A wafer tool has two loadlocks, each with a door to the room and a slit valve to the vacuum chamber. If the wrong one opens, the chamber is vented and wafers are lost. The tool's builder needs an interlock control card for its rack. The card permits or forbids each door and slit, and one calibration output, whatever the controller commands.

It reads nine position sensors, pressure switches and two gauges. A broken sensor wire or a lost supply must end permission. Operators must see from the front which outputs are permitted. On the bench, without soldering, technicians must be able to bypass six conditions singly and match each site's sensor and gauge wiring. They exchange cards by hand. No fastener may come loose, and a card in a wrong slot must stop before its contacts touch.

The maker builds industrial controls. It has machining, fabrication and electronics assembly, and suppliers for casting, moulding, printing, pressing and finishing.

| Target | Limit |
|---|---|
| Volume | 500 a year |
| Rack | IEC 60297-3, 3U, 4HP (20.32 mm pitch); M2.5 rail threads 122.5 mm apart |
| Guides | board 100 x 220 x 1.6 mm; edges clear for 2.5 mm from 5 mm behind the front edge |
| Height over board | 13.7 mm |
| Backplane socket | IEC 60603-2 type C, 96 ways; up to 90 N to mate or part |
| Slot coding | twelve places at 6 mm, centred, 10 to 13.7 mm over the board; stops at places 6 and 8, 1.5 mm behind the socket's front |
| Reach ahead of panel | 20 mm |
| Mass | 200 g |
| Supply | 24 V DC, under 0.5 A |
| Outputs | five, each 1 A at 24 V DC |
| Permission ends | within 20 ms |
| Ambient | 10 to 50 °C, rack fan air |

# The design

**What the card must survive**

The rack fixes the outline, so the work lies in three loads and one failure rule.

- Pulling the card out: up to 90 N at the front, resisted by the socket at the rear.
- Pushing it into a wrong slot: the same 90 N, possibly on one coding stop.
- Switching: 1 A at 24 V DC in each of five paths.
- Failure: a lost wire, condition or supply must leave every affected output open.

**Permission that fails open**

1. *Relays switch the outputs.* Solid-state switches are smaller, but they commonly fail conducting, which here means a false permission. A relay's spring opens its normally open contact when coil power goes. A single relay could still weld shut, so each output passes through two in series, each with its own driver. The ten sealed relays have 2 A contacts for the 1 A commands. Their coils take 10 x 0.2 = 2.0 W. At 9.8 mm high they fit under the 13.7 mm ceiling, in two rows with the bypass headers between them. Without fuses, a shorted cable could overheat the board whenever the controller failed to limit its command to 1 A. A solder-in fuse beside each front relay therefore protects its output's path. Its 1.5 A rating lies between the load's 1 A and the contacts' 2 A.

2. *The lamp follows the relays.* Each relay has two changeovers. One passes the controller's command and the other lights a red 3 mm lamp, each in series with the partner's, so the lamp shows that both armatures have moved, not merely that the coils were driven. Bare lamps could be told apart only by their places, so each output's name is printed beside its lamp, in two lines, where 8.8 mm of the panel's width is free.

3. *Fixed logic decides.* Comparators and drivers do the job without software, and inputs are biased so that a broken wire reads as unsafe. The mechanical layout places the connector, relays, lamps, jumpers and larger parts. The chips, small resistors and diodes belong to the circuit layout, which isn't in the model yet, and must fit between them.

4. *Jumpers set bypasses and wiring.* Small switches could be knocked as the card slides in. A shunt must be lifted 6 mm to leave its pins. Six three-pin headers near the front serve the bypasses. Ten at the rear serve nine sensors and a spare, and two six-pin blocks serve the gauges. That takes 6 + 9 + 4 = 19 shunts. The bypass shunts stand at least 6.4 mm apart, for fingers.

**Carrying 90 N from the fingers to the plug**

5. *A fixed handle at one end.* An ejector lever would reduce the hand force, but it adds a pivot and needs an edge on the rail to push against. A whole hand can pull 90 N, but whether a thumb and finger can do so on this fixed handle isn't shown; if a trial fails, a lever must be added. The next card's handle is only 20.32 - 18 = 2.3 mm away, so fingers can grip only across the panel's length. The handle therefore narrows to 5.8 mm behind a 12.8 mm head, which gives a 3.5 mm ledge on each side. It reaches 14.3 mm ahead of the panel.

6. *Solid blocks join panel and board.* Bent angles of 1.5 mm sheet would offer an M2.5 screw only 1.5 / 0.45 = 3.3 turns. Milled aluminium holders give the board screws 4.4 mm, nearly ten turns. The pull acts 6.1 mm above the board and tips the right holder about the board's front edge, 3.57 mm from the screw. That puts 90 x 6.1 / 3.57 = 154 N in the screw, or 45 MPa on 3.39 mm².

7. *The handle's screw comes from behind.* It passes through the holder and panel and bites 9 mm into the handle. The pull then runs from handle to screw, holder, board and plug; the panel only keeps the holder from turning about its one board screw. A key with 0.1 mm of play in a panel window stops the handle from turning. A peg on the key squares the holder.

**Stopping the wrong card**

8. *A comb over the plug.* It shares the plug's screws. Its teeth reach 12.7 mm behind the fixing holes and the pins reach 9.2 mm, so the teeth lead by 3.5 mm. With the rack's stops 1.5 mm behind the socket's front, a wrong card strikes them with its pins still 2.0 mm short.

9. *Strength at one tooth.* Notches above and below each root leave a neck of about 1.94 x 2.05 mm: 90 / 4.0 = 23 MPa for a push at mid-height. The bar, taken as simply supported over 88.9 mm, sees about 57 MPa near its middle. Both are under half the roughly 130 MPa that glass-filled PBT bears, but a push at the tooth's lower edge is not, as the check below shows.

10. *Fitting under the ceiling.* The plug is 9.4 mm high. Posts lift the comb's bar to 10 mm, and its top is at 13.6 mm. The ears under the screw heads are only 1.9 mm thick, so the heads end at 13.5 mm. At the bar's full 3.6 mm they would end at 15.2 mm.

**Holding on to the rack screws**

11. *Captive screws in pressed sleeves.* Loose screws could fall into the rack. Each M2.5 x 10 screw has a 1.7 mm neck behind its thread and is threaded through a plastic sleeve. It reaches 5.4 mm into the rail. Drawn out by the same 5.4 mm, its tip is level with the panel's back, and the sleeve's thread still retains it.

**Materials and making at 500 a year**

- **Board:** four-layer FR4, with ground and 24 V planes inside. All parts are through-hole on one side, for one pass of wave soldering. Holes are 0.8 mm for leads and 1.0 mm for header and plug pins.
- **Front panel:** milled 6061-T6, tumbled, anodised and printed with the outputs' names. In steel, the panel and holders would add about 7.5 cm³ x 5.15 g/cm³ = 39 g and take the card to 191 + 39 = 230 g, over the limit.
- **Holders:** milled 6061-T6. The volume is too low for a casting die.
- **Handle and comb:** moulded in PBT-GF30 V0, with draft. One comb mould serves every slot code, because the code's teeth are cut out afterwards.
- **Label plate:** a plain rectangle cut from 1.5 mm 5052-H32 and anodised.
- **Sleeves:** turned acetal, two per card.
- **Bought:** plug, relays, lamps, headers, shunts, other electronic parts, screws and nuts.

**Order of assembly**

1. Insert the headers, lamps, relays and other leaded parts.
2. Set the plug on the board and the comb on the plug, then bolt both down so that the solder joints don't carry the mating force.
3. Wave solder, wash and inspect.
4. Screw the left holder to the board.
5. Press the sleeves into the panel and turn in the rack screws. Add the right holder and handle, drive the handle screw from behind, and bond in the label plate.
6. Pass the panel over the lamps. Fit the countersunk panel screw into the left holder, then the right board screw from below.
7. Set the shunts and test every channel.

**Check against the brief**

| Target | Verdict |
|---|---|
| 500 a year | Processes suit; the two moulds are not costed |
| 3U, 4HP rack | Met: panel 128.4 x 20 mm, screws 122.5 mm apart. Plug screws end 0.2 mm outside the panel's width, 2.7 mm from the next card's screw heads. Sleeves overhang the panel's ends by 0.05 mm |
| Guides | Met: holder flanges cover only the first 2 mm of the edge strips |
| 13.7 mm height | 13.6 mm nominal, at the comb; whether 0.1 mm covers the plug's and comb's tolerances is to be tested |
| Socket | Met: type C plug, 96 pins, with its own fixing holes 88.9 mm apart |
| 90 N | To be tested: the handle's grip and thread, and the comb, whose drafted teeth touch a stop at their lower edge first, which can add 90 x 1.8 / 1.36 = 119 MPa of bending at the neck. With the push's own 23 MPa that makes 142 MPa, over the roughly 130 MPa that PBT-GF30 bears, even before the notch is counted, so the teeth's ends must first be crowned to touch at mid-height |
| Wrong slot | To be tested: 2.0 mm short at first touch, but 90 N bends the comb's bar by about 90 x 88.9³ / (48 x 9000 x 137) = 1.1 mm, which leaves 0.9 mm |
| Loose fasteners | Rack screws are captive, but whether they stay tight on acetal, which creeps, is to be tested; panel, board and plug screws have thread lock; the handle screw's grip is to be tested |
| 20 mm reach | Met: 14.3 mm |
| 200 g | To be weighed: about 191 g, which allows for copper, solder and the small parts not drawn, a guess that could use up the 9 g left |
| Under 0.5 A | Met: 6.5 W / 24 V = 0.27 A |
| Visible permissions | Met: five lamps, each with its output's name printed beside it |
| Bench settings | Met: six bypass headers, wiring jumpers |
| 1 A outputs | Relay and plug contacts are rated 2 A; board copper to be tested |
| Open on broken wire or lost supply, within 20 ms | To be tested |
| 10 to 50 °C | To be tested in rack air |

Weak spots that stay open:

- The relays are not force-guided, so a welded output contact could stay closed while its lamp goes out. Its partner still opens the output, but hides the weld. The card's instructions therefore have each output contact tested alone on the bench once a year, with only its partner driven: the output must stay open. The tool's builder must be asked whether a weld may stay hidden that long; if not, force-guided relays with monitored contacts are needed.
- A blown output fuse leaves its output open but its lamp lit. Unless the builder agrees to this, the lamp's circuit must sense the fuse too.
- Only friction holds the shunts on their pins.
- The handle is 51.6 mm off centre. A 90 N pull twists the card with 4.6 N·m, which the guides take as about 22 N at each end.

design.py (build123d, millimetres) builds the pieces and their assembly, and ends with product, the parts list, where each made piece names the folder of its shop programs. Its other words: bodies: what moves as one, the first standing still; joins: how the copies of a body hold; joints: a tree, each at 0 in the pose drawn; holds_by: the pair that keeps a setting, or hand, or load; loose: taken away before the rest moves; order: each copy with the way it comes from, and how far; show: about six seconds of the product at work; stands: false if it is held, hung or bolted down; mounted: what a wall, door or bench holds; hosted: borne by the machine named in part_of; part_of: the larger machine; yearly: how many are made in a year; spec: the ratings, loads, sizes and flows of such a product.

FILE: design.py
"""Loadlock interlock card: a 3U, 4HP plug-in unit with five pairs of permission relays."""
from build123d import *


GRID = 2.54
M25, M25_PITCH, M25_CLEAR = 2.5, 0.45, 2.8
DRAFT = 1

# Board, IEC 60297-3; its front edge is y = 0
BOARD_W, BOARD_L, BOARD_T = 100, 220, 1.6
RAIL_Z = 7.45  # the line of the rack screws and of the backplane socket's fixing holes
TOP = RAIL_Z - 3.55
BOARD_Z = TOP - BOARD_T
FIX_X, FIX_Y = 88.9 / 2, 3.57
PIN_HOLE, LEAD_HOLE, LEAD, TAIL = 1.0, 0.8, 0.5, 3  # one size for leads of 0.45 to 0.65

# Front panel, IEC 60297-3, 3U x 4HP
PANEL_L, PANEL_W, PANEL_T, PANEL_CHAMFER = 128.4, 20, 2.5, 0.3
PANEL_BACK = -2.5
PANEL_FACE = PANEL_BACK - PANEL_T
RAIL_X, SLEEVE_SEAT, SEAT_MOUTH = 122.5 / 2, 4, 4.4
RECESS_D, RECESS_DEPTH = 4.3, 0.9  # behind each seat, for the sleeve's barb
LAMP_XS = [-24.8 + 4 * GRID * n for n in (0, 1, 3, 4, 5)]
LAMP_AXIS, LAMP_HOLE = 5, 4
LAMP_Z = TOP + LAMP_AXIS
LEFT_SCREW_X, LEFT_SCREW_Z, COUNTERSINK = -49.5, 7.1, 5
HANDLE_X, HANDLE_Z, HANDLE_CLEAR = 51.6, PANEL_W / 2, 3
WINDOW_X, WINDOW_Z, WINDOW_L, WINDOW_W, WINDOW_R = 48.9, 5.5, 5.2, 3.4, 1.1

# Board holders
HOLDER_IN, HOLDER_D, HOLDER_POST, HOLDER_FLANGE, HOLDER_R = 41.5, 9.5, 6, 4.5, 1
RIGHT_L, RIGHT_H = 13.8, 12
LEFT_L, LEFT_H = 11.5, 6

# Handle and label plate
HANDLE_H, HANDLE_D, HANDLE_DRAFT = 18, 14.3, 0.5
ROOT_W, WAIST_W, HEAD_W = 7.8, 5.8, 12.8
WAIST_D, HEAD_D = 8, 11.5
PILOT_D, CORE_DEPTH = 2.55, 10.5
CORE_W, CORE_H, CORE_Z = 2.4, 4.2, 5.1
KEY_X, KEY_W, KEY_H, KEY_D = -2.5, 2.4, 3.3, 2.3
PEG_Z, PEG_D, PEG_L, PEG_HOLE = 6, 1.9, 1.7, 2
LABEL_W, LABEL_T, LABEL_PLAY = 10.5, 1.5, 0.2

# Rack screws and their sleeves
SLEEVE_D, SLEEVE_H, SLEEVE_CUP, SLEEVE_FLOOR = 6, 3.3, 5, 2.1
SLEEVE_SHANK, SLEEVE_L, SLEEVE_BORE, SLEEVE_BORE_L = SLEEVE_SEAT + 0.06, 2.4, 2.8, 3.5
BARB_D, BARB_AT, BARB_LAND, BARB_TIP_D = 4.2, 1.7, 0.2, 3.8
RACK_SCREW_L, RACK_NECK_L, RACK_NECK_D = 10, 6.5, 1.7
RACK_TURNS = 12

# Plug, IEC 60603-2 (DIN 41612) type C, 96 pins; its origin lies between its fixing holes
PLUG_Y = BOARD_L - 2.76
PLUG_PINS_AT = (0, PLUG_Y - 2 * GRID)
ROW_B = RAIL_Z + 0.3 - TOP  # the middle row's height over the board
PLUG_L, PLUG_H, PLUG_EAR_H, PLUG_EAR_Y = 94, 11.1, 6, 4.2
PLUG_BODY_L, PLUG_BODY_Y = 83.6, -1.54
SHROUD_L, SHROUD_FROM, SHROUD_Y, MOUTH_L, MOUTH_H = 87.5, 3, 10.2, 85.3, 8.8
RIB_W, RIB_H, MOUTH_LEAD = 1, 2.9, 0.4
DIMPLE_W, DIMPLE_H, DIMPLE_Z = 1.6, 0.9, 8.3
COLUMNS, CONTACT, CONTACT_TIP = 32, 0.6, 9.2

# Coding comb
COMB_BAR_L, COMB_D, COMB_REAR, COMB_T = 82.6, 7.7, 5, 3.6
COMB_EAR_T = 1.9  # thin, so that the screws pass their nuts and their heads stay under 13.7 over the board
COMB_POST_D, COMB_POST_H = 5, 4  # the posts take the screws' clamp; the bar stays clear of the plug
COMB_Z = TOP + PLUG_EAR_H + COMB_POST_H
TEETH, TOOTH_PITCH, TOOTH_W, TOOTH_TIP = 12, 6, 2, 12.7
NOTCH_W, NOTCH_DEPTH, NOTCH_R = 1.4, 1, 0.3
STUB_D, STUB_DEPTH = 4.5, 0.4
CODE = (6, 8)  # these teeth come out to key the card to its slot; cut, where a fitter would snap them
CODE_XS = [(n - (TEETH + 1) / 2) * TOOTH_PITCH for n in CODE]

# Jumpers: the middle of each header
BYPASS = [(x, 42.5) for x in (-25.2, -16.4, -6.1, 4.3, 13.1, 23.4)]
SELECT = [(-40.6 + 2.5 * GRID * n, 199.3) for n in range(10)]
GAUGE = [(11.6, 157.3 + 6 * GRID * n) for n in range(2)]
HEADER_PIN, PIN_GRIP, HEADER_OUT = 0.64, 0.6, 6
SHUNT_W, SHUNT_L, SHUNT_H = 2.4, 5, 8.8
SHUNTS = [(x, y + GRID / 2) for x, y in BYPASS + SELECT[:-1]] + [(x + dx, y) for x, y in GAUGE for dx in (-GRID, 0)]

# Soldered parts: the middle of each; two-lead cases are (length, thickness, lead pitch)
LAMPS, LAMP_SETBACK = [(x, 2.6) for x in LAMP_XS], 2
LAMP_CASE_W, LAMP_CASE_H, LAMP_CASE_Y = 4.6, 7.4, 1.5
RELAYS = [(-27.7 + 6.5 * GRID * n, y) for y in (20, 65) for n in range(5)]  # an output's two relays stand in line
RELAY_W, RELAY_L, RELAY_H = 9.9, 20, 9.8
RELAY_PINS = [(1.5 * GRID * s, GRID * n) for s in (-1, 1) for n in (3.5, 0.5, -1.5, -3.5)]  # DIL 16 grid
WIREWOUND, WIREWOUNDS = (12.7, 6.1, 7 * GRID), [(x, y) for y in (114.2, 152) for x in (37.6, 44)]
FUSE, FUSE_AT = (7, 2.8, 4 * GRID), (43.9, 206)
OUTPUT_FUSES = [(x - 3.25 * GRID, y) for x, y in RELAYS[:5]]  # one beside each front relay
LARGE_CAP, LARGE_CAPS = (7.5, 3.6, 2 * GRID), [(40, 131), (44.2, 131), (39.4, 171), (43.6, 171)]
CAN_H = 7  # cans are (diameter, lead pitch)
LARGE_CAN, LARGE_CANS = (5, 2), [(33.4, 190.6 + 7 * n) for n in range(3)]
SMALL_CAN, SMALL_CANS = (4, 1.5), [(41.7, 182.6), (41.7, 189.4)]
SMALL_CAP = (4, 1.9, GRID)
SMALL_CAPS = ([(x, 101.8) for x in (-35.2, -31, -28.8, -25.3, -3, -0.6, 5.3, 7.5)]
              + [(21.3, 130.4), (23.5, 130.4), (18.4, 138), (23, 138)]
              + [(-24.3, 80), (8.9, 80)])

ON_BASE = (Align.CENTER, Align.CENTER, Align.MIN)
HANGING = (Align.CENTER, Align.CENTER, Align.MAX)
REARWARD = (Align.CENTER, Align.MIN, Align.MIN)
SIDES = (-1, 1)


def lead_pair(case):
    return [(0, s * case[2] / 2) for s in SIDES]


def lead_row(pitch):
    return [(s * pitch / 2, 0) for s in SIDES]


def make_board():
    with BuildPart() as board:
        with BuildSketch():
            Rectangle(BOARD_W, BOARD_L, align=REARWARD[:2])
            with Locations(*[(s * FIX_X, y) for s in SIDES for y in (FIX_Y, PLUG_Y)]):
                Circle(M25_CLEAR / 2, mode=Mode.SUBTRACT)
            for places, across, along in (([PLUG_PINS_AT], COLUMNS, 3), (BYPASS + SELECT, 1, 3), (GAUGE, 3, 2)):
                with Locations(*places), GridLocations(GRID, GRID, across, along):
                    Circle(PIN_HOLE / 2, mode=Mode.SUBTRACT)
            for places, leads in ((RELAYS, RELAY_PINS), (LAMPS, lead_row(GRID)),
                                  (WIREWOUNDS, lead_pair(WIREWOUND)), ([FUSE_AT] + OUTPUT_FUSES, lead_pair(FUSE)),
                                  (LARGE_CAPS, lead_pair(LARGE_CAP)), (SMALL_CAPS, lead_pair(SMALL_CAP)),
                                  (LARGE_CANS, lead_row(LARGE_CAN[1])), (SMALL_CANS, lead_row(SMALL_CAN[1]))):
                with Locations(*places), Locations(*leads):
                    Circle(LEAD_HOLE / 2, mode=Mode.SUBTRACT)
        extrude(amount=BOARD_T)
    return board.part


def make_front_panel():
    """Lies face up, its face at z = 0."""
    with BuildPart() as panel:
        Box(PANEL_L, PANEL_W, PANEL_T, align=(Align.CENTER, Align.MIN, Align.MAX))
        chamfer(panel.edges().group_by(Axis.Z)[-1], PANEL_CHAMFER)
        with Locations(*[(x, LAMP_Z) for x in LAMP_XS]):
            Hole(LAMP_HOLE / 2)
        with Locations(*[(s * RAIL_X, RAIL_Z) for s in SIDES]):
            CounterSinkHole(SLEEVE_SEAT / 2, SEAT_MOUTH / 2, counter_sink_angle=90)
            with Locations((0, 0, -PANEL_T)):
                Cylinder(RECESS_D / 2, RECESS_DEPTH, align=ON_BASE, mode=Mode.SUBTRACT)
        with Locations((HANDLE_X, HANDLE_Z)):
            Hole(HANDLE_CLEAR / 2)
        with Locations((LEFT_SCREW_X, LEFT_SCREW_Z)):
            CounterSinkHole(M25_CLEAR / 2, COUNTERSINK / 2, counter_sink_angle=90)
        with BuildSketch(), Locations((WINDOW_X, WINDOW_Z)):
            RectangleRounded(WINDOW_L, WINDOW_W, WINDOW_R)
        extrude(amount=-PANEL_T, mode=Mode.SUBTRACT)
    return panel.part


def holder_plan(length):
    """A flange on the panel, and a post that leaves the board's edge free for its guide."""
    with BuildSketch() as plan:
        Rectangle(length, HOLDER_FLANGE, align=Align.MIN)
        Rectangle(HOLDER_POST, HOLDER_D, align=Align.MIN)
    return plan.sketch


def make_left_holder():
    """The origin is its inner corner on panel and board."""
    with BuildPart() as holder:
        extrude(holder_plan(LEFT_L), LEFT_H)
        mirror(about=Plane.YZ, mode=Mode.REPLACE)
        with Locations((HOLDER_IN - FIX_X, FIX_Y - PANEL_BACK)):
            Hole(M25 / 2)
        with Locations(Plane.XZ), Locations((LEFT_SCREW_X + HOLDER_IN, LEFT_SCREW_Z - TOP)):
            Hole(M25 / 2)
    return holder.part


def make_right_holder():
    """The origin is its inner corner on panel and board."""
    with BuildPart() as holder:
        extrude(holder_plan(RIGHT_L), RIGHT_H)
        _, flange, post = holder.edges().filter_by(Axis.Z).group_by(Axis.Y)
        fillet([*post, flange.sort_by(Axis.X)[-1]], HOLDER_R)
        with Locations((FIX_X - HOLDER_IN, FIX_Y - PANEL_BACK)):
            Hole(M25 / 2)
        with Locations(Plane.XZ), Locations((HANDLE_X - HOLDER_IN, HANDLE_Z - TOP)):
            Hole(HANDLE_CLEAR / 2)
        with Locations(Plane.XZ), Locations((HANDLE_X + KEY_X - HOLDER_IN, PEG_Z - TOP)):
            Hole(PEG_HOLE / 2)
    return holder.part


def handle_cores():
    """Two pockets and the screw's pilot hole, open toward the panel"""
    with BuildPart() as cores:
        with BuildSketch(Plane.XZ), Locations((0, CORE_Z), (0, -CORE_Z)):
            RectangleRounded(CORE_W, CORE_H, 0.8)
        extrude(amount=CORE_DEPTH, taper=DRAFT)
        with BuildSketch(Plane.XZ):
            Circle(PILOT_D / 2)
        extrude(amount=CORE_DEPTH, taper=HANDLE_DRAFT)
    return cores.part


def make_label_plate():
    with BuildPart() as label:
        Box(LABEL_W, HANDLE_H, LABEL_T, align=ON_BASE)
    return label.part


def make_handle():
    """The origin is on its screw's axis, in the panel's face."""
    with BuildPart() as handle:
        with BuildSketch():
            side = [(HEAD_W / 2, -HANDLE_D), (HEAD_W / 2, -HEAD_D), (WAIST_W / 2, -WAIST_D), (ROOT_W / 2, 0.1)]
            Polygon(*side, *[(-x, y) for x, y in reversed(side)], align=None)
            with Locations((0, LABEL_T / 2 - HANDLE_D)):
                Rectangle(LABEL_W + LABEL_PLAY, LABEL_T, mode=Mode.SUBTRACT)
        extrude(amount=HANDLE_H / 2, both=True, taper=HANDLE_DRAFT)
        split(bisect_by=Plane.XZ)  # the seat is flat
        add(handle_cores(), mode=Mode.SUBTRACT)
        with BuildSketch(Plane.XZ), Locations((KEY_X, WINDOW_Z - HANDLE_Z)):  # keeps the handle from turning
            Rectangle(KEY_W, KEY_H)
        extrude(amount=-KEY_D, taper=DRAFT)
        with BuildSketch(Plane.XZ.offset(-KEY_D)), Locations((KEY_X, PEG_Z - HANDLE_Z)):  # squares the right holder
            Circle(PEG_D / 2)
        extrude(amount=-PEG_L, taper=DRAFT)
    return handle.part


def make_sleeve():
    with BuildPart() as sleeve:
        Cylinder(SLEEVE_D / 2, SLEEVE_H, align=ON_BASE)
        Cylinder(SLEEVE_SHANK / 2, BARB_AT, align=HANGING)
        with BuildSketch(Plane.XZ):
            Polygon((0, -BARB_AT), (0, -SLEEVE_L), (BARB_TIP_D / 2, -SLEEVE_L), (BARB_D / 2, -BARB_AT - BARB_LAND),
                    (BARB_D / 2, -BARB_AT), align=None)
        revolve()
        with Locations((0, 0, -SLEEVE_L)):  # the loosened screw's whole thread draws back into this bore
            Cylinder(SLEEVE_BORE / 2, SLEEVE_BORE_L, align=ON_BASE, mode=Mode.SUBTRACT)
        with Locations((0, 0, SLEEVE_H)):  # the thread in the floor keeps the screw captive
            CounterBoreHole(M25 / 2, SLEEVE_CUP / 2, SLEEVE_H - SLEEVE_FLOOR)
    return sleeve.part


def tooth_notch():
    """The groove across the teeth's roots, at which they snap off."""
    with BuildPart() as notch:
        with BuildSketch(Plane.YZ) as section:
            with Locations((COMB_REAR, 0)):
                Polygon((0, 0), (NOTCH_W / 2, -NOTCH_DEPTH), (NOTCH_W, 0), (NOTCH_W / 2, NOTCH_DEPTH), align=None)
            fillet(section.vertices().group_by(Axis.X)[1], NOTCH_R)
        extrude(amount=TEETH * TOOTH_PITCH / 2, both=True)
    return notch.part


def uncoded_comb():
    """As moulded, with all its teeth. The origin lies between its screws, in the bar's underside."""
    notch = tooth_notch()
    with BuildPart() as comb:
        with BuildSketch():
            with Locations((0, COMB_REAR - COMB_D / 2)):
                Rectangle(COMB_BAR_L, COMB_D)
            with GridLocations(TOOTH_PITCH, 0, TEETH, 1):
                Rectangle(TOOTH_W, TOOTH_TIP, align=REARWARD[:2])
        extrude(amount=COMB_T)
        draft(comb.faces().group_by(Axis.Z)[1], Plane.XY, DRAFT)
        with Locations((0, 0, 0), (0, 0, COMB_T)):  # the lower notch keeps a push on a tooth central
            add(notch, mode=Mode.SUBTRACT)
        with BuildSketch(), Locations((0, COMB_REAR - COMB_D / 2)):
            RectangleRounded(PLUG_L, COMB_D, 0.8)
        extrude(amount=COMB_EAR_T, taper=DRAFT)
        with BuildSketch(), GridLocations(2 * FIX_X, 0, 2, 1):
            Circle(COMB_POST_D / 2)
        extrude(amount=-COMB_POST_H, taper=DRAFT)
        with GridLocations(2 * FIX_X, 0, 2, 1):
            Hole(M25_CLEAR / 2)
    return comb.part


def make_coding_comb():
    with BuildPart() as comb:
        add(uncoded_comb())
        with BuildSketch(Plane.XZ.offset(STUB_DEPTH - COMB_REAR)), Locations(*[(x, COMB_T / 2) for x in CODE_XS]):
            Circle(STUB_D / 2)
        extrude(amount=-TOOTH_TIP, mode=Mode.SUBTRACT)
    return comb.part


def bent_lead(height, reach, side):
    """A square lead that rises from its hole and turns toward +y."""
    with BuildPart() as lead:
        with BuildLine(Plane.YZ):
            FilletPolyline((0, -TAIL), (0, height), (reach, height), radius=0.8)
        with BuildSketch(Plane.XY.offset(-TAIL)):
            Rectangle(side, side)
        sweep()
    return lead.part


def make_plug_contacts():
    with BuildPart() as contacts:
        for row in (1, 2, 3):
            lead = bent_lead(ROW_B + (row - 2) * GRID, CONTACT_TIP + row * GRID, CONTACT)
            with Locations((0, -row * GRID)), GridLocations(GRID, 0, COLUMNS, 1):
                add(lead)
    return contacts.part


def make_plug_body():
    with BuildPart() as body:
        mouth = Plane((0, SHROUD_Y, ROW_B), x_dir=(1, 0, 0), z_dir=(0, -1, 0))
        with BuildSketch(mouth):  # the shroud hangs down past the board's edge
            Rectangle(SHROUD_L, PLUG_H)
        extrude(amount=SHROUD_Y - SHROUD_FROM)
        with Locations((0, PLUG_BODY_Y)):
            Box(PLUG_BODY_L, SHROUD_FROM - PLUG_BODY_Y, ROW_B + PLUG_H / 2, align=REARWARD)
        with Locations(*[(s * (PLUG_L + PLUG_BODY_L) / 4, -GRID) for s in SIDES]):
            Box((PLUG_L - PLUG_BODY_L) / 2, GRID + PLUG_EAR_Y, PLUG_EAR_H, align=REARWARD)
        with GridLocations(2 * FIX_X, 0, 2, 1):
            Hole(M25_CLEAR / 2)
        with BuildSketch(mouth):
            Rectangle(MOUTH_L, MOUTH_H)
            with Locations((0, (MOUTH_H - RIB_H) / 2)), GridLocations(MOUTH_L - RIB_W, 0, 2, 1):  # ribs polarise the socket
                Rectangle(RIB_W, RIB_H, mode=Mode.SUBTRACT)
        extrude(amount=SHROUD_Y - PLUG_EAR_Y, mode=Mode.SUBTRACT)
        chamfer(body.faces().sort_by(Axis.Y)[-1].inner_wires()[0].edges(), MOUTH_LEAD)
        with BuildSketch(mouth), GridLocations(GRID, GRID, COLUMNS, 3):
            Rectangle(CONTACT, CONTACT)
        extrude(amount=SHROUD_Y - PLUG_BODY_Y, mode=Mode.SUBTRACT)
        with Locations((0, PLUG_BODY_Y, DIMPLE_Z)), GridLocations(GRID, 0, COLUMNS, 1):
            Box(DIMPLE_W, 2 * DIMPLE_H, DIMPLE_H, mode=Mode.SUBTRACT)
    return body.part


def make_header_pins(across=1, along=3):
    with BuildPart() as pins, Locations((0, 0, -TAIL)), GridLocations(GRID, GRID, across, along):
        Box(HEADER_PIN, HEADER_PIN, TAIL + GRID + HEADER_OUT, align=ON_BASE)
    return pins.part


def make_header_bar(across=1, along=3):
    with BuildPart() as bar:
        Box(across * GRID, along * GRID, GRID, align=ON_BASE)
        chamfer(bar.edges().filter_by(Axis.Z), 0.3)
        with GridLocations(GRID, GRID, across, along):
            Box(PIN_GRIP, PIN_GRIP, GRID, align=ON_BASE, mode=Mode.SUBTRACT)
    return bar.part


def make_shunt():
    with BuildPart() as shunt:
        Box(SHUNT_W, SHUNT_L, SHUNT_H, align=ON_BASE)
        with GridLocations(0, GRID, 1, 2):  # its clip grips both pins
            Box(PIN_GRIP, HEADER_PIN, SHUNT_H, align=ON_BASE, mode=Mode.SUBTRACT)
        with Locations((0, 0, SHUNT_H)):
            Box(SHUNT_W - 0.8, SHUNT_L - 0.8, 3, align=HANGING, mode=Mode.SUBTRACT)
    return shunt.part


def make_led():
    """A 3 mm lamp whose leads are bent so that it looks along +y."""
    lead = bent_lead(LAMP_AXIS, LAMP_SETBACK, LEAD)
    with BuildPart() as led:
        with Locations(Location((0, LAMP_SETBACK, LAMP_AXIS), (-90, 0, 0))):
            Cylinder(1.9, 1, align=ON_BASE)
            Cylinder(1.5, 5.2, align=ON_BASE)
        fillet(led.edges().sort_by(Axis.Y)[-1], 1.4)
        with GridLocations(GRID, 0, 2, 1):
            add(lead)
    return led.part


def make_led_housing():
    """Stands on the board and sets the lamp's height and aim."""
    led = make_led()
    with BuildPart() as housing:
        with Locations((0, LAMP_CASE_Y)):
            Box(LAMP_CASE_W, LAMP_CASE_W, LAMP_CASE_H, align=ON_BASE)
        add(led, mode=Mode.SUBTRACT)
    return housing.part


def make_relay():
    with BuildPart() as relay:
        with Locations((0, 0, RELAY_H)):
            Box(RELAY_W, RELAY_L, RELAY_H - 0.4, align=HANGING)
        fillet(relay.edges(), 0.3)
        with Locations((0, RELAY_L / 2 - 1.1, RELAY_H)):  # the groove marks the coil's end
            Box(RELAY_W, 0.5, 0.3, align=HANGING, mode=Mode.SUBTRACT)
        with GridLocations(RELAY_W / 2, RELAY_L - 2, 2, 2):
            Box(1.5, 1.2, 1, align=ON_BASE)
        with Locations((0, 0, -TAIL)), Locations(*RELAY_PINS):
            Cylinder(LEAD / 2, TAIL + 1, align=ON_BASE)
    return relay.part


def make_axial_part(length, d, pitch):
    with BuildPart() as part:
        with Locations((0, 0, d / 2)):
            Cylinder(d / 2, length, rotation=(90, 0, 0))
        fillet(part.edges().filter_by(GeomType.CIRCLE), 0.5)
        with BuildLine(Plane.YZ):
            FilletPolyline((-pitch / 2, -TAIL), (-pitch / 2, d / 2), (pitch / 2, d / 2), (pitch / 2, -TAIL), radius=0.8)
        with BuildSketch(Plane.XY.offset(-TAIL)), Locations((0, -pitch / 2)):
            Circle(LEAD / 2)
        sweep()
    return part.part


def make_dipped_capacitor(length, thickness, pitch):
    with BuildPart() as capacitor:
        with BuildSketch(Plane.YZ), Locations((0, 0.75 * length)):
            RectangleRounded(length, length, 0.4 * length)
        extrude(amount=thickness / 2, both=True)
        fillet(capacitor.faces().filter_by(Axis.X).edges(), 0.45 * thickness)
        with Locations((0, 0, -TAIL)), GridLocations(0, pitch, 1, 2):
            Cylinder(LEAD / 2, TAIL + 0.75 * length, align=ON_BASE)
    return capacitor.part


def make_electrolytic(d, pitch):
    with BuildPart() as can:
        Cylinder(d / 2, CAN_H, align=ON_BASE)
        fillet(can.edges().filter_by(GeomType.CIRCLE), 0.3)
        with Locations((0, 0, CAN_H)):  # the sleeve leaves the can's top bare
            Hole(d / 2 - 0.4, 0.3)
        with Locations(*lead_row(pitch)):
            Cylinder(LEAD / 2, TAIL, align=HANGING)
    return can.part


def cross_recess(span, depth):
    with BuildPart() as cross:
        for plane in (Plane.XZ, Plane.YZ):
            with BuildSketch(plane):
                Polygon((-span / 2, 0), (-0.4, -depth), (0.4, -depth), (span / 2, 0), align=None)
            extrude(amount=0.3, both=True)
    return cross.part


def make_pan_screw(d, length, head_d, head_h):
    recess = cross_recess(d, 1.4)
    with BuildPart() as screw:
        Cylinder(head_d / 2, head_h, align=ON_BASE)
        fillet(screw.edges().sort_by(Axis.Z)[-1], head_h / 2)
        Cylinder(d / 2, length, align=HANGING)
        with Locations((0, 0, head_h)):
            add(recess, mode=Mode.SUBTRACT)
    return screw.part


def make_slotted_screw(length, head_d, head_h, neck=0):
    with BuildPart() as screw:
        Cylinder(head_d / 2, head_h, align=ON_BASE)
        fillet(screw.edges().sort_by(Axis.Z)[-1], 0.5)
        Cylinder(RACK_NECK_D / 2, length, align=HANGING)
        with Locations((0, 0, -neck)):
            Cylinder(M25 / 2, length - neck, align=HANGING)
        with Locations((0, 0, head_h)):
            Box(head_d, 0.7, 0.8, align=HANGING, mode=Mode.SUBTRACT)
    return screw.part


def make_panel_screw(length=6, head_d=4.7, dome=0.6):
    recess = cross_recess(3, 1.6)
    with BuildPart() as screw:
        with BuildSketch(Plane.XZ):
            with BuildLine():
                Polyline((0, dome), (0, -length), (M25 / 2, -length), (M25 / 2, (M25 - head_d) / 2), (head_d / 2, 0))
                TangentArc((0, dome), (head_d / 2, 0), tangent=(1, 0))
            make_face()
        revolve()
        with Locations((0, 0, dome)):
            add(recess, mode=Mode.SUBTRACT)
    return screw.part


def make_nut():
    with BuildPart() as nut:
        with BuildSketch():
            RegularPolygon(2.5, 6, major_radius=False)
            Circle(M25 / 2, mode=Mode.SUBTRACT)
        extrude(amount=2)
    return nut.part


if __name__ == "__main__":
    FORWARD, FLIPPED = (90, 0, 0), (180, 0, 0)
    sleeve, nut, shunt, led, led_housing = make_sleeve(), make_nut(), make_shunt(), make_led(), make_led_housing()
    rack_screw = make_slotted_screw(RACK_SCREW_L, 4.7, 1.6, RACK_NECK_L)
    plug_screw, board_screw = make_slotted_screw(16, 4.5, 1.6), make_pan_screw(M25, 6, 5, 2.1)
    bar, pins, gauge_bar, gauge_pins = make_header_bar(), make_header_pins(), make_header_bar(3, 2), make_header_pins(3, 2)
    relay, wirewound, fuse = make_relay(), make_axial_part(*WIREWOUND), make_axial_part(*FUSE)
    large_cap, small_cap = make_dipped_capacitor(*LARGE_CAP), make_dipped_capacitor(*SMALL_CAP)
    large_can, small_can = make_electrolytic(*LARGE_CAN), make_electrolytic(*SMALL_CAN)
    assembly = Compound(children=[
        Location((0, 0, BOARD_Z)) * make_board(),  # Board-1
        Location((0, PANEL_FACE, 0), FORWARD) * make_front_panel(),  # Front panel-1
        Location((-HOLDER_IN, PANEL_BACK, TOP)) * make_left_holder(),  # Left holder-1
        Location((HOLDER_IN, PANEL_BACK, TOP)) * make_right_holder(),  # Right holder-1
        Location((HANDLE_X, PANEL_FACE, HANDLE_Z)) * make_handle(),  # Handle-1
        Location((HANDLE_X, PANEL_FACE - HANDLE_D + LABEL_T, HANDLE_Z), FORWARD) * make_label_plate(),  # Label plate-1
        Location((0, PLUG_Y, COMB_Z)) * make_coding_comb(),  # Coding comb-1
        *[Location((s * RAIL_X, PANEL_FACE, RAIL_Z), FORWARD) * sleeve for s in SIDES],  # Sleeve
        *[Location((s * RAIL_X, PANEL_FACE - SLEEVE_FLOOR, RAIL_Z), FORWARD) * rack_screw for s in SIDES],  # Rack screw
        Location((LEFT_SCREW_X, PANEL_FACE + 0.15, LEFT_SCREW_Z), FORWARD) * make_panel_screw(),  # Panel screw-1
        Location((HANDLE_X, PANEL_BACK + HOLDER_FLANGE, HANDLE_Z), (-90, 0, 0)) * make_pan_screw(2.9, 16, 5.5, 2.4),  # Handle screw-1
        *[Location((s * FIX_X, FIX_Y, BOARD_Z), FLIPPED) * board_screw for s in SIDES],  # Board screw
        *[Location((s * FIX_X, PLUG_Y, COMB_Z + COMB_EAR_T)) * plug_screw for s in SIDES],  # Plug screw
        *[Location((s * FIX_X, PLUG_Y, BOARD_Z), FLIPPED) * nut for s in SIDES],  # Nut
        Location((0, PLUG_Y, TOP)) * make_plug_body(),  # Plug body-1
        Location((0, PLUG_Y, TOP)) * make_plug_contacts(),  # Plug contacts-1
        *[Location((x, y, TOP)) * bar for x, y in BYPASS + SELECT],  # Header bar
        *[Location((x, y, TOP)) * pins for x, y in BYPASS + SELECT],  # Header pins
        *[Location((x, y, TOP)) * gauge_bar for x, y in GAUGE],  # Gauge header bar
        *[Location((x, y, TOP)) * gauge_pins for x, y in GAUGE],  # Gauge header pins
        *[Location((x, y, TOP + GRID)) * shunt for x, y in SHUNTS],  # Shunt
        *[Location((x, y, TOP), (0, 0, 180)) * led for x, y in LAMPS],  # LED
        *[Location((x, y, TOP), (0, 0, 180)) * led_housing for x, y in LAMPS],  # LED housing
        *[Location((x, y, TOP)) * relay for x, y in RELAYS],  # Relay
        *[Location((x, y, TOP)) * wirewound for x, y in WIREWOUNDS],  # Precision resistor
        *[Location((x, y, TOP)) * large_cap for x, y in LARGE_CAPS],  # Large capacitor
        *[Location((x, y, TOP)) * small_cap for x, y in SMALL_CAPS],  # Small capacitor
        *[Location((x, y, TOP)) * large_can for x, y in LARGE_CANS],  # Supply capacitor
        *[Location((x, y, TOP)) * small_can for x, y in SMALL_CANS],  # Reference capacitor
        Location((*FUSE_AT, TOP)) * fuse,  # Fuse-1
        *[Location((x, y, TOP)) * fuse for x, y in OUTPUT_FUSES],  # Output fuse
    ])


def copies(name, count):
    return [f"{name}-{n + 1}" for n in range(count)]


def m25_screw(name, start, end):
    return {"bought": name, "material": "steel", "finish": "nickel",
            "threads": [{"male": True, "d": M25, "pitch": M25_PITCH, "from": [0, 0, -start], "to": [0, 0, -end]}]}


PLUG = "DIN 41612 type C male connector, 96 pins, right angle, 2 A"
HEADER, GAUGE_HEADER = "pin header 1x3, 2.54 mm pitch, straight", "jumper block, 3 pairs of pins at 2.54 mm"
LAMP = "red LED, 3 mm, 20 mA, in a right-angle housing, axis 5 high"
SLEEVED = {"material": "aluminium", "finish": "black plastic", "inside": "aluminium"}
LEDS, SHUNT_COPIES = copies("LED", len(LAMP_XS)), copies("Shunt", len(SHUNTS))
PINS, GAUGE_PINS = copies("Header pins", len(BYPASS + SELECT)), copies("Gauge header pins", len(GAUGE))
BARS = copies("Header bar", len(PINS)) + copies("Gauge header bar", len(GAUGE))
LEADED = (copies("Relay", len(RELAYS)) + copies("Precision resistor", len(WIREWOUNDS)) + ["Fuse-1"]
          + copies("Output fuse", len(OUTPUT_FUSES))
          + copies("Large capacitor", len(LARGE_CAPS)) + copies("Small capacitor", len(SMALL_CAPS))
          + copies("Supply capacitor", len(LARGE_CANS)) + copies("Reference capacitor", len(SMALL_CANS)))

product = {
    "name": "Loadlock interlock card",
    "yearly": 500,
    "part_of": "3U control rack of a wafer tool",
    "stands": False,
    "mounted": ["Front panel-1"],  # on the rack's rails; its guides also hold the board, and its socket the plug
    "pieces": {
        "Board": {"folder": "board", "material": "FR4", "finish": "#1f7a4d plastic"},
        "Front panel": {"folder": "front_panel", "material": "aluminium 6061-T6", "finish": "anodised aluminium"},  # each output's name is printed beside its lamp
        "Left holder": {"folder": "left_holder", "material": "aluminium 6061-T6", "finish": "aluminium"},
        "Right holder": {"folder": "right_holder", "material": "aluminium 6061-T6", "finish": "aluminium"},
        "Handle": {"folder": "handle", "material": "PBT-GF30 V0", "finish": "#9a9c88 plastic"},
        "Label plate": {"folder": "label_plate", "material": "aluminium 5052-H32", "finish": "anodised aluminium"},
        "Coding comb": {"folder": "coding_comb", "material": "PBT-GF30 V0", "finish": "#d42a24 plastic"},
        "Sleeve": {"folder": "sleeve", "material": "acetal (POM)", "finish": "#c4c4b8 plastic",
                   "threads": [{"male": False, "d": M25, "pitch": M25_PITCH, "from": [0, 0, SLEEVE_FLOOR], "to": [0, 0, SLEEVE_BORE_L - SLEEVE_L]}]},
        "Rack screw": m25_screw("slotted collar screw M2.5x10, captive, for IEC 60297 panels", RACK_NECK_L, RACK_SCREW_L),
        "Panel screw": m25_screw("raised countersunk screw ISO 7047 M2.5x6, thread lock", 1.1, 6),
        "Plug screw": m25_screw("slotted cheese head screw DIN 84 M2.5x16, thread lock", 0, 16),
        "Handle screw": {"bought": "TAPPING 2.9x16"},
        "Board screw": m25_screw("pan head screw ISO 7045 M2.5x6, thread lock", 0, 6),
        "Nut": {"bought": "ISO4032 M2.5"},
        "Plug body": {"bought": PLUG, "material": "PBT-GF30 V0", "finish": "#a3a596 plastic", "grams": 9},
        "Plug contacts": {"bought": PLUG, "material": "brass", "finish": "tin", "grams": 6},
        "Header bar": {"bought": HEADER, "material": "PBT-GF30", "finish": "black plastic", "grams": 0.06},
        "Header pins": {"bought": HEADER, "material": "brass", "finish": "gold", "grams": 0.12},
        "Gauge header bar": {"bought": GAUGE_HEADER, "material": "PBT-GF30", "finish": "black plastic", "grams": 0.12},
        "Gauge header pins": {"bought": GAUGE_HEADER, "material": "brass", "finish": "gold", "grams": 0.24},
        "Shunt": {"bought": "jumper shunt 2.54 mm, tall, 3 A", "material": "PBT-GF30", "finish": "black plastic", "grams": 0.15},
        "LED": {"bought": LAMP, "material": "epoxy", "finish": "#6a1410 plastic", "grams": 0.15},
        "LED housing": {"bought": LAMP, "material": "PA6 V0", "finish": "black plastic", "grams": 0.15},
        "Relay": {"bought": "sealed DIL relay, two changeovers 2 A, coil 24 V 0.2 W", "material": "PBT-GF30", "finish": "#ff9a38 plastic", "grams": 4},
        "Precision resistor": {"bought": "precision wirewound resistor 100k, 0.1%", "material": "epoxy", "finish": "black plastic", "grams": 0.8},
        "Large capacitor": {"bought": "dipped ceramic capacitor 220 nF 100 V", "material": "epoxy", "finish": "#e0a030 plastic", "grams": 0.5},
        "Small capacitor": {"bought": "dipped ceramic capacitor 100 nF 50 V", "material": "epoxy", "finish": "#e0a030 plastic", "grams": 0.15},
        "Supply capacitor": {"bought": "electrolytic capacitor 10 uF 50 V, 5 x 7", **SLEEVED, "grams": 0.3},
        "Reference capacitor": {"bought": "electrolytic capacitor 4.7 uF 50 V, 4 x 7", **SLEEVED, "grams": 0.2},
        "Fuse": {"bought": "axial solder-in fuse 500 mA", "material": "epoxy", "finish": "#8fae48 plastic", "grams": 0.2},
        "Output fuse": {"bought": "axial solder-in fuse 1.5 A", "material": "epoxy", "finish": "#8fae48 plastic", "grams": 0.2},
    },
    "bodies": {"card": [], "left screw": ["Rack screw-1"], "right screw": ["Rack screw-2"], **{copy.lower(): [copy] for copy in SHUNT_COPIES}},
    "joins": [
        *[[copy, "Board-1", "solder"] for copy in ["Plug contacts-1"] + PINS + GAUGE_PINS + LEDS + LEADED],
        *[[bar, pins, "press"] for bar, pins in zip(BARS, PINS + GAUGE_PINS)],
        *[[copy, "Front panel-1", "press"] for copy in copies("Sleeve", 2)],  # its barb also snaps into the recess
        ["Label plate-1", "Handle-1", "glue"],  # the adhesive on its back also fills the recess's draft
    ],
    "joints": [
        *[{"name": name, "type": "screw", "on": "card", "moves": name, "at": [s * RAIL_X, PANEL_FACE, RAIL_Z],
           "axis": [0, -1, 0], "pitch": M25_PITCH, "range": [0, 360 * RACK_TURNS], "hosted": True}
          for name, s in zip(("left screw", "right screw"), SIDES)],
        # a shunt that is pulled off also goes onto its header's other pair of pins
        *[{"name": copy.lower(), "type": "slide", "on": "card", "moves": copy.lower(), "at": [*at, TOP + GRID],
           "axis": [0, 0, 1], "range": [0, HEADER_OUT + 1], "loose": True, "holds_by": [copy, pins]}
          for copy, at, pins in zip(SHUNT_COPIES, SHUNTS, PINS[:-1] + sorted(2 * GAUGE_PINS))],
    ],
    "order": [
        {"put": ["Board-1"]},
        *[{"put": [bar, pins], "from": [0, 0, 1], "travel": 15} for bar, pins in zip(BARS, PINS + GAUGE_PINS)],
        *[{"put": [*lamp], "from": [0, 0, 1], "travel": 15} for lamp in zip(copies("LED housing", len(LEDS)), LEDS)],
        *[{"put": LEADED[n::2], "from": [0, 0, 1], "travel": 15} for n in (0, 1)],
        {"put": ["Plug body-1", "Plug contacts-1"], "from": [0, 0, 1], "travel": 15},
        {"put": ["Coding comb-1"], "from": [0, 0, 1], "travel": 15},
        {"put": copies("Plug screw", 2), "from": [0, 0, 1], "travel": 20},
        {"put": copies("Nut", 2), "from": [0, 0, -1], "travel": 10},  # the board is then soldered and washed
        {"put": ["Left holder-1"], "from": [0, 0, 1], "travel": 10},  # the board keeps it square while its panel screw is tightened
        {"put": ["Board screw-1"], "from": [0, 0, -1], "travel": 15},
        {"group": "front", "steps": [
            {"put": ["Front panel-1"]},
            {"put": copies("Sleeve", 2), "from": [0, -1, 0], "travel": 10},
            {"put": copies("Rack screw", 2), "from": [0, -1, 0], "travel": 25},
            {"put": ["Right holder-1"], "from": [0, 1, 0], "travel": 10},
            {"put": ["Handle-1"], "from": [0, -1, 0], "travel": 10},
            {"put": ["Handle screw-1"], "from": [0, 1, 0], "travel": 25},
            {"put": ["Label plate-1"], "from": [0, -1, 0], "travel": 10}]},
        {"put": ["@front"], "from": [0, -1, 0], "travel": 20},
        {"put": ["Panel screw-1"], "from": [0, -1, 0], "travel": 15},
        {"put": ["Board screw-2"], "from": [0, 0, -1], "travel": 15},
        *[{"put": SHUNT_COPIES[n::2], "from": [0, 0, 1], "travel": 15} for n in (0, 1)],
    ],
    "show": [
        {"move": {"left screw": 360 * RACK_TURNS, "right screw": 360 * RACK_TURNS}, "seconds": 1.5},
        {"move": {"left screw": 0, "right screw": 0}, "seconds": 2},
        {"light": True, "seconds": 2.5},
    ],
    "spec": {
        "volts": 24, "watts": 6.5, "range_c": [10, 50], "celsius": [10, 50], "grams": 191,
        "vacuum": [], "wetted": [], "meets": [],
        "loads": [{"on": "Handle-1", "newtons": 90, "way": [0, -1, 0]},  # a pull as strong as the plug's mating force
                  {"on": "Coding comb-1", "newtons": 90, "way": [0, -1, 0],  # the same push in a wrong slot
                   "at": [TOOTH_PITCH / 2, PLUG_Y + TOOTH_TIP, COMB_Z + COMB_T / 2]}],
        "mates": [["Front panel-1", "holes 122.5"], ["Plug body-1", "DIN 41612 type C male"], ["Board-1", "IEC 60297-3 card guides, 3U x 220"]],
    },
}
